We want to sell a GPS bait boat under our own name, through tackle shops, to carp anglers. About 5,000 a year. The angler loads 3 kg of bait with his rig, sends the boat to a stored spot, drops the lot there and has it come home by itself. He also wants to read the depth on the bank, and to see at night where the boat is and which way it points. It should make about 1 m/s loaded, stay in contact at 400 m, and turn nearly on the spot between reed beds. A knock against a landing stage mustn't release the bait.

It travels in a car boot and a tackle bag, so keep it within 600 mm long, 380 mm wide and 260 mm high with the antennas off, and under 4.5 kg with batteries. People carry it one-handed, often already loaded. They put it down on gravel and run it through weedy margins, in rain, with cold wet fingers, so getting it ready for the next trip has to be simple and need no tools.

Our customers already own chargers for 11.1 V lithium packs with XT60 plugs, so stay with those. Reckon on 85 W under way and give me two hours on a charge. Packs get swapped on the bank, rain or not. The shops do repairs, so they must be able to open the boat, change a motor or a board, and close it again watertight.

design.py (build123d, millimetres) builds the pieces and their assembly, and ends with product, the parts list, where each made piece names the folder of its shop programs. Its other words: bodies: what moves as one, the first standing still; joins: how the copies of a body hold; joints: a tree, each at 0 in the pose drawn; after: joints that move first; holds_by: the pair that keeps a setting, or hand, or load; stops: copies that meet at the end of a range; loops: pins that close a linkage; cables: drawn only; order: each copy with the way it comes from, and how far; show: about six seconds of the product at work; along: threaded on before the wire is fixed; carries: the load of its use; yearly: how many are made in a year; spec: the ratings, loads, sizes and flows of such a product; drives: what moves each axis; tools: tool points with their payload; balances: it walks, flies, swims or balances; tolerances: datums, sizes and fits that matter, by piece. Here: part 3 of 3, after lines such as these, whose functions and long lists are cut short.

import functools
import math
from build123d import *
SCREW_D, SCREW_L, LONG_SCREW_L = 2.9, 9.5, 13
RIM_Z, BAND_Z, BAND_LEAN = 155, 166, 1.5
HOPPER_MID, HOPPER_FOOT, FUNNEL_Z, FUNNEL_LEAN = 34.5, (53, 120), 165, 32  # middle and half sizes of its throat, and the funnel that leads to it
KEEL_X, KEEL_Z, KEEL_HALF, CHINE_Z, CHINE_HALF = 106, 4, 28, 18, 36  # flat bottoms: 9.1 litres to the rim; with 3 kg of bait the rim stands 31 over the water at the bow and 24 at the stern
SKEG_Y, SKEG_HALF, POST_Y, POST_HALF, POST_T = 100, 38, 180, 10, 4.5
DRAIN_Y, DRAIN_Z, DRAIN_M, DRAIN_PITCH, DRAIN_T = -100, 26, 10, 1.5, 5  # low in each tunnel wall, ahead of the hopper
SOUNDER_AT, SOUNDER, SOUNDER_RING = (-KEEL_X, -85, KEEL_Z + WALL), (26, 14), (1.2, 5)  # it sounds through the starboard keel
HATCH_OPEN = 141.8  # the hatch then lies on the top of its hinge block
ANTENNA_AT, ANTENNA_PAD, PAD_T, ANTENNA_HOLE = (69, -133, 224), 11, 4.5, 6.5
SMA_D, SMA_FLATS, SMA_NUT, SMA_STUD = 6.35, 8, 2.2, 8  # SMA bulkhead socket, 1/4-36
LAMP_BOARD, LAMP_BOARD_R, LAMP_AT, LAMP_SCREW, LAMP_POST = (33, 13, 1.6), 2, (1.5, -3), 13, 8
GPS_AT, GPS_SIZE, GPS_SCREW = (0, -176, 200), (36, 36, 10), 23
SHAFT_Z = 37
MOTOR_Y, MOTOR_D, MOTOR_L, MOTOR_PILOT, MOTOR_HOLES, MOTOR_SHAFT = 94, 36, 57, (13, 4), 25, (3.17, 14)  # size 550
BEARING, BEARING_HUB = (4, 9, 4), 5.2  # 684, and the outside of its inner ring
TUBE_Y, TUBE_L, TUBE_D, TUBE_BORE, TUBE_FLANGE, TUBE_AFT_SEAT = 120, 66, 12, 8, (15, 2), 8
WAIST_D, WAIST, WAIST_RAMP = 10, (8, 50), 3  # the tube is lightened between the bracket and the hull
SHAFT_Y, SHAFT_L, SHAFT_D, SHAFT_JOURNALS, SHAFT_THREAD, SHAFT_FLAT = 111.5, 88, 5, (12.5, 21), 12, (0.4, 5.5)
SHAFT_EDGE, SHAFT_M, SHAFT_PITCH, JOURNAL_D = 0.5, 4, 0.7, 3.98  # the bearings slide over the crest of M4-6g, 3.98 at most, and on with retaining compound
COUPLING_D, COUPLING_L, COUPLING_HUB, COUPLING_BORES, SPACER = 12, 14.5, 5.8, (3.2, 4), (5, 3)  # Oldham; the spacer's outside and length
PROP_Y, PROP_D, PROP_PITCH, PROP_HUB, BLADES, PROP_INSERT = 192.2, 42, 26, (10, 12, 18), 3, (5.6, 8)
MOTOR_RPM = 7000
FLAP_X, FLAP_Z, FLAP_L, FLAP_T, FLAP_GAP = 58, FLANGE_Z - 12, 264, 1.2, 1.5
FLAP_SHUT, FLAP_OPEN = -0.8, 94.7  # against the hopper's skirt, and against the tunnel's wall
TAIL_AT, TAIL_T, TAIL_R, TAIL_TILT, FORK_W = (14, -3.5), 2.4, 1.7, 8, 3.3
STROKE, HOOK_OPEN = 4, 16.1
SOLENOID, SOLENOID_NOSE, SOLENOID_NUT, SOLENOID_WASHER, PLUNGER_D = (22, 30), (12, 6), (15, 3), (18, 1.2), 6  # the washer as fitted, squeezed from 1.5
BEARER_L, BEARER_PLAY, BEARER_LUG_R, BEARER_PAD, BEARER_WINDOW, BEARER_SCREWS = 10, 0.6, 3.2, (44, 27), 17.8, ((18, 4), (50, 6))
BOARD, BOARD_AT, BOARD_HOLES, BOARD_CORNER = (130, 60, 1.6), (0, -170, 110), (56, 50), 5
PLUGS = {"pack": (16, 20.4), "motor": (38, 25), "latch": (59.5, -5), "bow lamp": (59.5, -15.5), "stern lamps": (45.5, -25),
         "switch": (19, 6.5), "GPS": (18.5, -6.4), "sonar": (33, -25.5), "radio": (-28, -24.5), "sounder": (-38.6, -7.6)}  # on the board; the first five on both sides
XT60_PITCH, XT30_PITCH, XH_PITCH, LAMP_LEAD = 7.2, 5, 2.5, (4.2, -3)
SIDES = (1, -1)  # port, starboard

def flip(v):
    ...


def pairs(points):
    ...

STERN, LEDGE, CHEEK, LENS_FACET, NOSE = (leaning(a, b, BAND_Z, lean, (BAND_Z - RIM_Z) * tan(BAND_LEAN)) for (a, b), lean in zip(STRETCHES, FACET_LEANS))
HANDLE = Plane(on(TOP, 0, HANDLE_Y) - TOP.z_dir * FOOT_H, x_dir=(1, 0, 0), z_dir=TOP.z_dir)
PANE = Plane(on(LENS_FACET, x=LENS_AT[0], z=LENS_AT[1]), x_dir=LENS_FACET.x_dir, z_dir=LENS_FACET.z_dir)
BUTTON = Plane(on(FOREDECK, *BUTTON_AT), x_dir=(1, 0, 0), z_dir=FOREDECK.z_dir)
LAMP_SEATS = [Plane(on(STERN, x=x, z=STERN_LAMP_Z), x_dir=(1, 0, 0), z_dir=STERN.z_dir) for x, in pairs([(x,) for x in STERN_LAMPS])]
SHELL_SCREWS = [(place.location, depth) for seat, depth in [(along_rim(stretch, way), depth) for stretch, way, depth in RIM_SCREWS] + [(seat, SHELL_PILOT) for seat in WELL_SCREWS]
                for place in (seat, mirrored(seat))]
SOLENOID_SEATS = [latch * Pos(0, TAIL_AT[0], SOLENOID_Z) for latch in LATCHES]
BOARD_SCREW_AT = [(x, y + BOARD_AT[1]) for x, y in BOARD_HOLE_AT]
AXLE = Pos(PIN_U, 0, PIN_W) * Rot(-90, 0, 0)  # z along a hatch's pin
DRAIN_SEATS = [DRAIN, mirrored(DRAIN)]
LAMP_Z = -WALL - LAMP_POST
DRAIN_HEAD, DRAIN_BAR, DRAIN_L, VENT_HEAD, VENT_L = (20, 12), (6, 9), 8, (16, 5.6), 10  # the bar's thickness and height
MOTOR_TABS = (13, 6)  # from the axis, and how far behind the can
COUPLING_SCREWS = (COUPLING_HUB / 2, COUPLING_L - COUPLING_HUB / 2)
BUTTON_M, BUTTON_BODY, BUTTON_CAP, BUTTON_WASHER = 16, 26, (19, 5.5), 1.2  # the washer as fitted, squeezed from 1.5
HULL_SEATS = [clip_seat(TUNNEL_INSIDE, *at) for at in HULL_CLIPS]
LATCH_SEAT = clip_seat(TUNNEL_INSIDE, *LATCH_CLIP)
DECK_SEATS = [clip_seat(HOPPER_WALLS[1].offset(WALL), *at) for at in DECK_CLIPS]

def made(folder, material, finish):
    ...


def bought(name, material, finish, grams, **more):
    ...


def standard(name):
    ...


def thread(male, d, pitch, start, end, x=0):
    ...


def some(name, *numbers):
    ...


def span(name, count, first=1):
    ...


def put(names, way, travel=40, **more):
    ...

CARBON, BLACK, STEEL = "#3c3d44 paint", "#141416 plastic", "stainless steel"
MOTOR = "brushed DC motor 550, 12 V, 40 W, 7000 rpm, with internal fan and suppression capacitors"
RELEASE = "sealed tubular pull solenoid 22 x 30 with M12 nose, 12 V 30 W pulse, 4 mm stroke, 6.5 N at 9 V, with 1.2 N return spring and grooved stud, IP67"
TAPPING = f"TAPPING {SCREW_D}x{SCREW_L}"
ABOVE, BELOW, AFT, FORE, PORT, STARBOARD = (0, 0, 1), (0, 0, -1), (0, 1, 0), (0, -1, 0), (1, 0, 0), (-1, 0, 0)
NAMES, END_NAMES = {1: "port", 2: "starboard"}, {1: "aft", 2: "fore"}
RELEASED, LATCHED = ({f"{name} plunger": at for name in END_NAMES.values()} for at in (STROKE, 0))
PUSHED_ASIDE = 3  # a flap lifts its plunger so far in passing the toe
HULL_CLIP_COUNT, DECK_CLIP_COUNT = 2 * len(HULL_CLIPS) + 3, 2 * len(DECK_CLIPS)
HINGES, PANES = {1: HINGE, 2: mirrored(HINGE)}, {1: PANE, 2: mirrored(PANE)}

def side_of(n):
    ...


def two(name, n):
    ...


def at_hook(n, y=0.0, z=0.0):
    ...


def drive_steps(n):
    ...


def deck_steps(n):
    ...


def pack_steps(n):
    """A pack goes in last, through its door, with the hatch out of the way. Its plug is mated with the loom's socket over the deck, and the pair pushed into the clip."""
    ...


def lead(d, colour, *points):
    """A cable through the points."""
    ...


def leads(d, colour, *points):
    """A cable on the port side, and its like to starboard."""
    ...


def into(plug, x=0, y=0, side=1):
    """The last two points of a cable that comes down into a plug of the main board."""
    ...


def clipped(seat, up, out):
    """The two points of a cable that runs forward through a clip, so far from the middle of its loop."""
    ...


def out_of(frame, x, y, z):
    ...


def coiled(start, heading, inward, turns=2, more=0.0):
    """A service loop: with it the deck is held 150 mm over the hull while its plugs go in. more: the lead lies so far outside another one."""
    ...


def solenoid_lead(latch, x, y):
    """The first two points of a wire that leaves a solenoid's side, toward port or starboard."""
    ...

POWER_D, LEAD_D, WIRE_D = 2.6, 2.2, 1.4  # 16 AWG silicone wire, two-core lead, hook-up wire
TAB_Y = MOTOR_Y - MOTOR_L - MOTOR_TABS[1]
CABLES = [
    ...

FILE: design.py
    *leads(POWER_D, "yellow", (KEEL_X - MOTOR_TABS[0], TAB_Y, SHAFT_Z), (92, 23, 39), (85, 13, 52), (78, 3, 74), (75, -4, 88), *clipped(HULL_SEATS[0], 0, -1.5),
           (75, -64, 102), (73, -86, 124), *clipped(HULL_SEATS[1], -2, -1.5), (72, -137, 132), (50, -140, 138), *into("motor", -XT30_PITCH / 2)),
    *leads(POWER_D, "blue", (KEEL_X + MOTOR_TABS[0], TAB_Y, SHAFT_Z), (117, 22, 37), (104, 14, 42), (89, 8, 55), (81, 2, 75), (78.5, -5, 88), *clipped(HULL_SEATS[0], 0, 1.5),
           (78, -64, 102), (76, -86, 124), *clipped(HULL_SEATS[1], -2, 1.5), (76, -141, 130), (54, -145, 137), *into("motor", XT30_PITCH / 2)),
    *(cable for s, colour in zip(SIDES, ("red", "black")) for cable in (
        lead(WIRE_D, colour, *solenoid_lead(1, 1, s), (40 + s, -122 + s, 178), (58 + s, -158 + s, 160 - s), (61, -172 + s, 142 - s), *into("latch", y=s * XH_PITCH / 2)),
        lead(WIRE_D, colour, *solenoid_lead(0, -1, s), (-56 - s, 178 + s, 178), (-76 - s, 145, 158), *map(flip, clipped(LATCH_SEAT, 0, s)), (-74 - s, -42, 133),
             *map(flip, clipped(HULL_SEATS[1], 2, s)), (-74 - s, -142, 138), (-64 - s, -170 - s, 138), *into("latch", y=-s * XH_PITCH / 2, side=-1)))),
    lead(3, "grey", *(Vector(SOUNDER_AT) + Vector(0, 0, SOUNDER[1] + z) for z in (4, 14)), (-90, -100, 60), (-82, -152, 112), (-68, -163, 132), (-48, -172, 140), *into("sounder")),
    *(cable for k, seat in enumerate(LAMP_SEATS[::2]) for cable in leads(
        LEAD_D, "green", *out_of(seat, 0, 0, -9.5), (66 + 20 * k, 195, 192), *(point for clip in DECK_SEATS for point in clipped(clip, 3 * k - 1.5, 0)), (85, -50, 190 + 3 * k),
        *coiled((84, -112, 186), FORE, BELOW, 1, 3 * k), (85 + 2 * k, -152, 180 + 4 * k), (62 + 4 * k, -188 - k, 158), (46 + 4 * k, -195, 138), *into("stern lamps", 4 * k - 2))),
    *(cable for k, (s, colour) in enumerate(zip(SIDES, ("red", "black"))) for cable in leads(
        WIRE_D, colour, *out_of(PANE, LAMP_AT[0] + s * LAMP_LEAD[0] / 2, LAMP_AT[1] + LAMP_LEAD[1], LAMP_Z - LAMP_BOARD[2]), (105 + s, -154, 162 - s),
        *coiled((116, -128, 152), AFT, ABOVE, 1, 2 - 2 * k), (120 + s, -108, 146 - s), (126 + s, -112, 128), (122 + s, -142 - s, 122 - s), (92, -168 - s, 132), (68, -183 - s, 138), *into("bow lamp", y=-s))),
    *(lead(WIRE_D, "white", *out_of(BUTTON, 3 * s, 0, -BUTTON_BODY - 5), (-30 + 2 * s, -132 + s, 179), (-14 + s, -156 + s, 186), (6, -170 + s, 185), *coiled((19, -169, 164), BELOW, STARBOARD, 2, s), *into("switch", s)) for s in SIDES),
    lead(3, "black", *out_of(Plane(GPS_AT), 10, -8, 3 - GPS_SIZE[2]), *coiled((16, -184, 164), BELOW, STARBOARD), *into("GPS")),
    *(lead(1.8, "brown", *out_of(Plane(at), 0, 0, -PAD_T - 10), (s * 63, -146, 192), (s * 38, -192, 184), *coiled((PLUGS[plug][0], BOARD_AT[1] + PLUGS[plug][1] + y, 162), BELOW, inward), *into(plug))
      for s, at, plug, inward, y in zip(SIDES, pairs([ANTENNA_AT]), ("sonar", "radio"), (STARBOARD, PORT), (-2, -6))),
]

product = {
    "name": "Twin-hull GPS fishing bait boat",
    "yearly": 5000,
    "pieces": {
        "Lower hull": {**made("lower_hull", "ABS", BLACK),
                       "threads": [{"male": False, "d": DRAIN_M, "pitch": DRAIN_PITCH, "from": [*seat.origin], "to": [*seat.from_local_coords((0, 0, -DRAIN_T))]} for seat in DRAIN_SEATS]},
        "Deck": made("deck", "ABS", CARBON),
        "Seam gasket": made("seam_gasket", "silicone", "black rubber"),
        "Hopper gasket": made("hopper_gasket", "silicone", "black rubber"),
        "Port hatch": made("port_hatch", "ABS", CARBON),
        "Starboard hatch": made("starboard_hatch", "ABS", CARBON),
        "Hinge block": made("hinge_block", "PA6-GF30", CARBON),
        "Hatch pin": made("hatch_pin", "stainless steel 304", STEEL),
        "Hatch seal": made("hatch_seal", "foam", "black foam"),
        "Handle": made("handle", "PA6-GF30", "#2c2d32 plastic"),
        "Grip": made("grip", "PA6-GF30", "#2c2d32 plastic"),
        "Port lens": made("port_lens", "PC", "#eef5ff plastic"),
        "Starboard lens": made("starboard_lens", "PC", "#eef5ff plastic"),
        "Lamp board": made("lamp_board", "FR4", "white plastic"),
        "Main board": made("main_board", "FR4", "green plastic"),
        "Motor bracket": made("motor_bracket", "PA6-GF30", BLACK),

        "Shaft": {**made("shaft", "stainless steel 303", STEEL), "threads": [thread(True, SHAFT_M, SHAFT_PITCH, SHAFT_L - SHAFT_THREAD, SHAFT_L)]},
        "Stern tube": made("stern_tube", "brass C360", "brass"),
        "Port propeller": made("port_propeller", "PA6-GF30", BLACK),
        "Starboard propeller": made("starboard_propeller", "PA6-GF30", BLACK),
        "Weed guard": made("weed_guard", "PP", BLACK),
        "Flap": made("flap", "aluminium 6063-T6", "aluminium"),
        "Flap pin": made("flap_pin", "stainless steel 304", STEEL),
        "Flap bearer": made("flap_bearer", "PA6-GF30", BLACK),
        "Latch hook": made("latch_hook", "acetal (POM)", BLACK),
        "Battery tub": made("battery_tub", "foam", "grey foam"),
        **{f"{kind} screw": standard(TAPPING) for kind in ("Shell", "Hinge", "Handle", "GPS", "Guard", "Bearer", "Board")},
        "Bracket screw": standard(f"TAPPING {SCREW_D}x{LONG_SCREW_L}"),
        "Drain plug": bought("drain plug M10 x 8 with grip bar and captive EPDM O-ring", "PA6", BLACK, 3, threads=[thread(True, DRAIN_M, DRAIN_PITCH, 0, -DRAIN_L)]),
        "Breather": bought("pressure-equalising membrane vent M12 x 1.5 with O-ring, 1.6 l/min at 70 mbar, IP68", "PA6", BLACK, 2, threads=[thread(True, SOLENOID_NOSE[0], 1.5, 0, -VENT_L)]),
        "Breather nut": bought("lock nut M12 x 1.5", "PA6", BLACK, 0.6, threads=[thread(False, SOLENOID_NOSE[0], 1.5, 0, 4)]),
        "Lamp screw": standard("TAPPING 2.2x6.5"),
        "Motor screw": standard("ISO7045 M3x6"),  # with thread lock, as are the set screws and the lock nuts
        "Set screw": standard("ISO4026 M3x4"),
        "Lock nut": standard("ISO4032 M4"),  # jammed against the propeller's insert, as both shafts reverse
        "Plunger washer": standard("ISO7089 M3"),
        "Plunger clip": standard("DIN6799 2.3"),
        "Hub insert": bought("heat-set threaded insert M4 x 8 for a 5.6 hole, knurled 6.3", "brass C360", "brass", 1, threads=[thread(False, SHAFT_M, SHAFT_PITCH, 0, -PROP_INSERT[1])]),
        "Coupling": bought("Oldham coupling 12 x 14.5 with acetal disc, bores 3.17 and 4, 0.5 N m, for 0.6 mm of offset", "aluminium 6061", "aluminium", 3.5,
                           threads=[{"male": False, "d": 3, "pitch": 0.5, "from": [0, -COUPLING_D / 2, z], "to": [0, -bore / 2, z]} for z, bore in zip(COUPLING_SCREWS, COUPLING_BORES)]),
        "Spacer": bought("bearing spacer 4 x 5 x 3", "stainless steel 304", STEEL, 0.2),
        **{f"Bearing {ring} ring": bought("sealed stainless ball bearing 684-2RS, 4 x 9 x 4", "stainless steel 420", STEEL, grams) for ring, grams in (("inner", 0.3), ("outer", 0.7))},
        "Lip seal": bought("radial shaft lip seal 4 x 9 x 3", "rubber NBR", "black rubber", 0.3),
        "Motor": bought(MOTOR, "mild steel S235", "zinc steel", 211, threads=[thread(False, 3, 0.5, 0, -5, s * MOTOR_HOLES / 2) for s in SIDES]),
        "Motor rotor": bought(MOTOR, "hardened shaft steel", "steel", 4),
        "Solenoid": bought(RELEASE, "stainless steel 430", "nickel", 52, threads=[thread(True, SOLENOID_NOSE[0], 1, SOLENOID_WASHER[1], -SOLENOID_NOSE[1])]),
        "Plunger": bought(RELEASE, "stainless steel 430", STEEL, 10),
        "Solenoid seal": bought("sealing washer 12 x 18 x 1.5", "rubber EPDM", "black rubber", 0.2),
        "Solenoid nut": bought("panel nut M12 x 1", "stainless steel 304", STEEL, 2, threads=[thread(False, SOLENOID_NOSE[0], 1, 0, SOLENOID_NUT[1])]),
        **{f"{kind} magnet": bought("neodymium block magnet 15 x 3 x 3, epoxy coated, 10 N", "neodymium", "black paint", 1) for kind in ("Hatch", "Deck")},
        "Stern lamp": {"bought": "LED 5", "finish": "#35f0a0 plastic"},
        "Lamp bezel": bought("sealing bezel for a 5 mm LED, 8 mm hole", "rubber EPDM", "black rubber", 0.3),
        "Antenna socket": bought("SMA bulkhead socket with O-ring and RG178 tail, IP67", "brass C360", "gold", 4, threads=[thread(True, SMA_D, 0.706, -PAD_T, SMA_STUD)]),
        "Socket nut": bought("SMA nut 1/4-36, black", "brass C360", "black paint", 0.5, threads=[thread(False, SMA_D, 0.706, 0, SMA_NUT)]),
        "Long antenna": bought("2.4 GHz whip antenna, 5 dBi, SMA", "TPU", "#0e0e10 plastic", 20, threads=[thread(False, SMA_D, 0.706, 0, SMA_STUD - SMA_NUT - 0.5)]),
        "Short antenna": bought("433 MHz whip antenna, 2 dBi, SMA", "TPU", "#0e0e10 plastic", 9, threads=[thread(False, SMA_D, 0.706, 0, SMA_STUD - SMA_NUT - 0.5)]),
        "Power switch": bought("latching push switch 16 mm with silicone cap, 36 V 2 A, IP67", "PC", "#e8e8ec plastic", 9, threads=[thread(True, BUTTON_M, 1, 0, -14)]),
        "Switch seal": bought("sealing washer 16 x 19 x 1.5", "rubber EPDM", "black rubber", 0.1),
        "Switch nut": bought("panel nut M16 x 1", "brass C360", "nickel", 2, threads=[thread(False, BUTTON_M, 1, 0, 3)]),
        "GPS module": bought("GPS receiver and compass module with patch antenna, 3.3 V 0.2 W", "ABS", "#30343c plastic", 18),
        "Echo sounder": bought("in-hull echo sounder module 26 x 14, 200 kHz, UART, 12 V 0.7 W, potted", "ABS", "#30343c plastic", 25),
        "Battery pack": bought("lithium-ion battery pack 3S4P, 11.1 V 10 Ah, with protection board, thermistor and pull loop", "PVC", "#2a62c8 plastic", 560),
        "Pack plug": bought("XT60 connector, female, on the pack's lead, 30 A", "PA6", "yellow plastic", 3.5),
        "Loom socket": bought("XT60 connector, male, on the loom, 30 A", "PA6", "yellow plastic", 3.5),
        **{f"{kind} clip": bought("self-adhesive cable clip 14 x 14, 8 mm loop", "PA6", "white plastic", 0.5) for kind in ("Hull", "Deck")},
        "Plug clip": bought("self-adhesive spring clip for an XT60 connector", "PA6", BLACK, 0.4),
        "Fuse holder": bought("in-line holder with a 15 A mini blade fuse", "PVC", "#202022 plastic", 6),
    },
    "bodies": {
        "hull": ["Lower hull-1"],
        **{f"{name} shaft": [*(f"{piece}-{n}" for piece in ("Motor rotor", "Coupling", "Spacer", "Shaft", "Lock nut", "Hub insert")), f"{name.title()} propeller-1",
                             *two("Set screw", n), *two("Bearing inner ring", n)] for n, name in NAMES.items()},
        **{f"{name} flap": [f"Flap-{n}"] for n, name in NAMES.items()},
        **{f"{name} plunger": [f"Plunger-{n}", f"Plunger washer-{n}", f"Plunger clip-{n}"] for n, name in END_NAMES.items()},
        **{f"{name} hook": [f"Latch hook-{n}"] for n, name in END_NAMES.items()},
        **{f"{name} hatch": [f"{name.title()} hatch-1", *two("Hatch magnet", n)] for n, name in NAMES.items()},
    },
    "joins": [
        *([clip, "Lower hull-1", "glue"] for clip in span("Hull clip", HULL_CLIP_COUNT)), *([clip, "Deck-1", "glue"] for clip in span("Deck clip", DECK_CLIP_COUNT)),
        ["Echo sounder-1", "Lower hull-1", "glue"],  # bedded in epoxy, without air
        *([f"Lamp bezel-{k}", "Deck-1", "press"] for k in range(1, 5)), *([f"Stern lamp-{k}", f"Lamp bezel-{k}", "press"] for k in range(1, 5)),
        *(join for n, name in NAMES.items() for join in (
            [f"{name.title()} lens-1", "Deck-1", "glue"], *([magnet, "Deck-1", "glue"] for magnet in two("Deck magnet", n)),
            [f"Hatch seal-{n}", "Deck-1", "glue"], [f"Hinge block-{n}", "Deck-1", "glue"],  # the block is bedded in sealant, which shuts its screws' holes
            *([magnet, f"{name.title()} hatch-1", "glue"] for magnet in two("Hatch magnet", n)),
            [f"Stern tube-{n}", "Lower hull-1", "glue"], [f"Lip seal-{n}", f"Stern tube-{n}", "press"],  # the seal is drawn as fitted
            *([ring, f"Stern tube-{n}", "press"] for ring in two("Bearing outer ring", n)),  # a transition fit with retaining compound
            *([ring, f"Shaft-{n}", "glue"] for ring in two("Bearing inner ring", n)),
            [f"Hub insert-{n}", f"{name.title()} propeller-1", "press"],
            [f"Battery tub-{n}", "Lower hull-1", "glue"], [f"Battery pack-{n}", f"Battery tub-{n}", "press"],
            [f"Fuse holder-{n}", f"Battery pack-{n}", "glue"], [f"Plug clip-{n}", f"Battery pack-{n}", "glue"], [f"Pack plug-{n}", f"Plug clip-{n}", "clamp"],
            [f"Pack plug-{n}", f"Loom socket-{n}", "press"])),  # held by its sprung contacts
    ],
    "joints": [joint for n, name in NAMES.items() for joint in (
        {"name": f"{name} propeller", "type": "hinge", "on": "hull", "moves": f"{name} shaft", "at": [side_of(n) * KEEL_X, TUBE_Y, SHAFT_Z], "axis": FORE},
        {"name": f"{name} flap", "type": "hinge", "on": "hull", "moves": f"{name} flap", "at": [side_of(n) * FLAP_X, HOPPER_MID, FLAP_Z], "axis": [0, -side_of(n), 0],
         "range": [FLAP_SHUT, FLAP_OPEN], "after": {f"{END_NAMES[n]} hook": HOOK_OPEN}, "holds_by": [f"Flap-{n}", f"Latch hook-{n}"]},
        {"name": f"{END_NAMES[n]} plunger", "type": "slide", "on": "hull", "moves": f"{END_NAMES[n]} plunger", "at": SOLENOID_SEATS[n - 1].position, "axis": ABOVE, "range": [0, STROKE]},
        {"name": f"{END_NAMES[n]} hook", "type": "hinge", "on": "hull", "moves": f"{END_NAMES[n]} hook", "at": at_hook(n), "axis": [side_of(n), 0, 0], "range": [0, HOOK_OPEN]},
        {"name": f"{name} hatch", "type": "hinge", "on": "hull", "moves": f"{name} hatch", "at": HINGES[n].from_local_coords(AXLE.position), "axis": HINGES[n].y_dir,
         "range": [0, HATCH_OPEN], "holds_by": "hand"})],  # shut, its magnets hold it, and open, its weight past centre
    "loops": [{"between": [f"{name} plunger", f"{name} hook"], "type": "slot", "at": at_hook(n, *TAIL_AT), "axis": PORT, "along": AFT} for n, name in END_NAMES.items()],
    "stops": [stop for n, name in NAMES.items() for stop in (
        *({"joint": f"{name} flap", "at": at, "between": [f"Flap-{n}", "Lower hull-1"]} for at in (FLAP_SHUT, FLAP_OPEN)),
        *({"joint": f"{END_NAMES[n]} plunger", "at": at, "between": [f"Plunger-{n}", f"Solenoid-{n}"]} for at in (0, STROKE)),
        {"joint": f"{name} hatch", "at": 0, "between": [f"Hatch magnet-{2 * n}", f"Deck magnet-{2 * n}"]},
        {"joint": f"{name} hatch", "at": HATCH_OPEN, "between": [f"{name.title()} hatch-1", f"Hinge block-{n}"]})],
    # 3 kg of bait lays 8.5 N on each hook; at a friction of 0.3 its plunger must then pull 5 N
    "drives": [*({"joint": f"{name} propeller", "by": [f"Motor-{n}", f"Motor rotor-{n}"], "rated": 0.05, "peak": 0.14, "speed": MOTOR_RPM * 6} for n, name in NAMES.items()),
               *({"joint": f"{name} plunger", "by": [f"Solenoid-{n}", f"Plunger-{n}"], "rated": 6.5, "peak": 10, "speed": 100} for n, name in END_NAMES.items())],
    "tools": [{"on": "Deck-1", "at": [0, HOPPER_MID, BAND_Z], "payload_kg": 3}],
    "carries": [{"on": ["Flap-1", "Flap-2"], "newtons": 30}],
    "balances": True,  # it swims
    "tolerances": {
        "Stern tube": {"general": "ISO 2768-mK", "datums": [[TUBE_FLANGE[0] / 2 - 0.5, 0, POST_Y - TUBE_Y], [TUBE_D / 2, 0, WAIST[1] + 5]],
                       "features": [*({"at": [BEARING[1] / 2, 0, z], "size": [-0.01, 0.005], "ra": 0.8} for z in (BEARING[2] / 2, TUBE_L - TUBE_AFT_SEAT / 2)),  # K7
                                    *({"at": [TUBE_D / 2, 0, z], "size": [-0.027, 0]} for z in (WAIST[0] / 2, WAIST[1] + 5))]},  # h8, for the bracket's collar and the glue gap in the hull
        "Shaft": {"general": "ISO 2768-mK", "features": [{"at": [0, JOURNAL_D / 2, z], "size": [-0.006, 0.006], "ra": 0.4}
                                                         for z in (SHAFT_JOURNALS[0] - 2, SHAFT_L - SHAFT_JOURNALS[1] + 2)]},
    },
    # Rails. Packs: 11.1 V (9 to 12.6), two, each with a 15 A fuse in its own lead; red and black 16 AWG to the XT60 inlets, and an ideal diode behind each.
    #   Switched rail: behind the diodes and the main MOSFET, 9 A running and 23 A peak. Logic: 3.3 V, 2 A, from the board's converter.
    #   Two branches, fused 0.5 A each, feed the lamps and the sounder.
    # Power switch: white pair; it pulls the main MOSFET's gate down, so opening it cuts both drives, the solenoids and the logic.
    # Motors: one MOSFET bridge with a shunt each, 4 A rated, limited to 11 A; yellow and blue 16 AWG to the XT30 plugs.
    # Solenoids: a 3 A fuse, a low-side switch and a diode each, pulsed together for a second, 2.5 A; red and black pairs.
    # Bow lamps: one low-side switch each, 25 mA; red and black pairs.
    # Stern lamps, which also show the charge: one switch and a 1k resistor each on the board, 9 mA; green two-core leads.
    # GPS and compass: 3.3 V, UART and I2C; black six-core lead. Gyroscope: on the board. Antennas: brown RG178 tails to the two radios' U.FL sockets.
    # Echo sounder: 60 mA, UART; grey four-core lead. Its soundings go ashore by the 433 MHz radio.
    "cables": CABLES,
    "order": [
        {"put": ["Lower hull-1"]}, *drive_steps(1), *drive_steps(2),
        put(span("Solenoid seal", 2), ABOVE), *(put([f"Solenoid-{n}", f"Plunger-{n}"], ABOVE) for n in END_NAMES), put(span("Solenoid nut", 2), BELOW, 170),
        put("Breather-1", BELOW, 170), put("Breather nut-1", ABOVE),
        put("Echo sounder-1", ABOVE, 150), put("Main board-1", ABOVE, 80), put(span("Board screw", len(BOARD_SCREW_AT)), ABOVE, 80),
        put(span("Hull clip", HULL_CLIP_COUNT), ABOVE, 90), put(span("Battery tub", 2), ABOVE, 150),
        put(["Seam gasket-1", "Hopper gasket-1"], ABOVE),
        {"group": "deck", "steps": [
            {"put": ["Deck-1"]}, *deck_steps(1), *deck_steps(2), put(span("Lamp bezel", 4), STERN.z_dir), put(span("Stern lamp", 4), -STERN.z_dir, 25),
            put(span("Antenna socket", 2), BELOW, 80), put(span("Socket nut", 2), ABOVE), put(span("Deck clip", DECK_CLIP_COUNT), BELOW, 70),
            put("Switch seal-1", BUTTON.z_dir), put("Power switch-1", BUTTON.z_dir, 50), put("Switch nut-1", -BUTTON.z_dir, 80),
            put("GPS module-1", BELOW, 60), put(span("GPS screw", 2), BELOW, 60),
            {"group": "handle", "steps": [{"put": ["Handle-1"]}, put("Grip-1", -HANDLE.z_dir), put(some("Handle screw", 5, 6), -HANDLE.z_dir)]},
            put("@handle", HANDLE.z_dir), put(span("Handle screw", 4), HANDLE.z_dir)]},
        put("@deck", ABOVE, 80), put(span("Shell screw", len(SHELL_SCREWS)), BELOW, 170),
        {"group": "flaps", "steps": [
            {"put": ["Flap bearer-1"]}, put("Latch hook-1", ABOVE), put(span("Flap pin", 2), FORE), put(span("Flap", 2), FORE, 300),
            {"group": "fore bearer", "steps": [{"put": ["Flap bearer-2"]}, put("Latch hook-2", ABOVE)]}, put("@fore bearer", FORE)]},
        put("@flaps", BELOW, 170), put(span("Bearer screw", 4 * len(BEARER_SCREWS)), BELOW, 170),
        put(span("Plunger washer", 2), BELOW, 170), *({"put": [f"Plunger clip-{n}"], "path": [[20 * side_of(n), 0, 0], [0, 0, -170]]} for n in END_NAMES),
        *(put(f"Drain plug-{n}", seat.z_dir) for n, seat in zip(NAMES, DRAIN_SEATS)),  # their bars stand in the flaps' way
        *(step for n in NAMES for step in pack_steps(n)), put(["Long antenna-1", "Short antenna-1"], ABOVE),
    ],
    "show": [
        {"light": True, "seconds": 0.4},
        {"move": {"port propeller": 1440, "starboard propeller": -1440}, "seconds": 1.6, "steady": True},
        {"move": {"port propeller": 2160, "starboard propeller": -720}, "seconds": 0.8, "steady": True},
        {"move": RELEASED, "seconds": 0.2},
        {"move": {"port flap": FLAP_OPEN, "starboard flap": FLAP_OPEN}, "seconds": 0.6},
        {"move": LATCHED, "seconds": 0.2},
        {"move": {"port propeller": 3240, "starboard propeller": -1800}, "seconds": 1, "steady": True},
        {"move": {"port hatch": 90, "starboard hatch": 90}, "seconds": 0.7},
        *(step for n, name in NAMES.items() for step in (  # each flap's end pushes its own hook aside
            {"move": {f"{name} flap": 0, f"{END_NAMES[n]} plunger": PUSHED_ASIDE}, "seconds": 0.5}, {"move": {f"{END_NAMES[n]} plunger": 0}, "seconds": 0.1})),
        {"move": {"port hatch": 0, "starboard hatch": 0}, "seconds": 0.7},
    ],
    "spec": {"size": [530, 340, None], "grams": 3400, "volts": 11.1, "watts": 85, "run_hours": 2, "use": "outdoor, wet",
             "loads": [{"on": "Handle-1", "newtons": 66, "way": list(ABOVE), "at": HANDLE.origin}, *({"joint": f"{name} hatch", "newtons": 30} for name in NAMES.values())]},
}
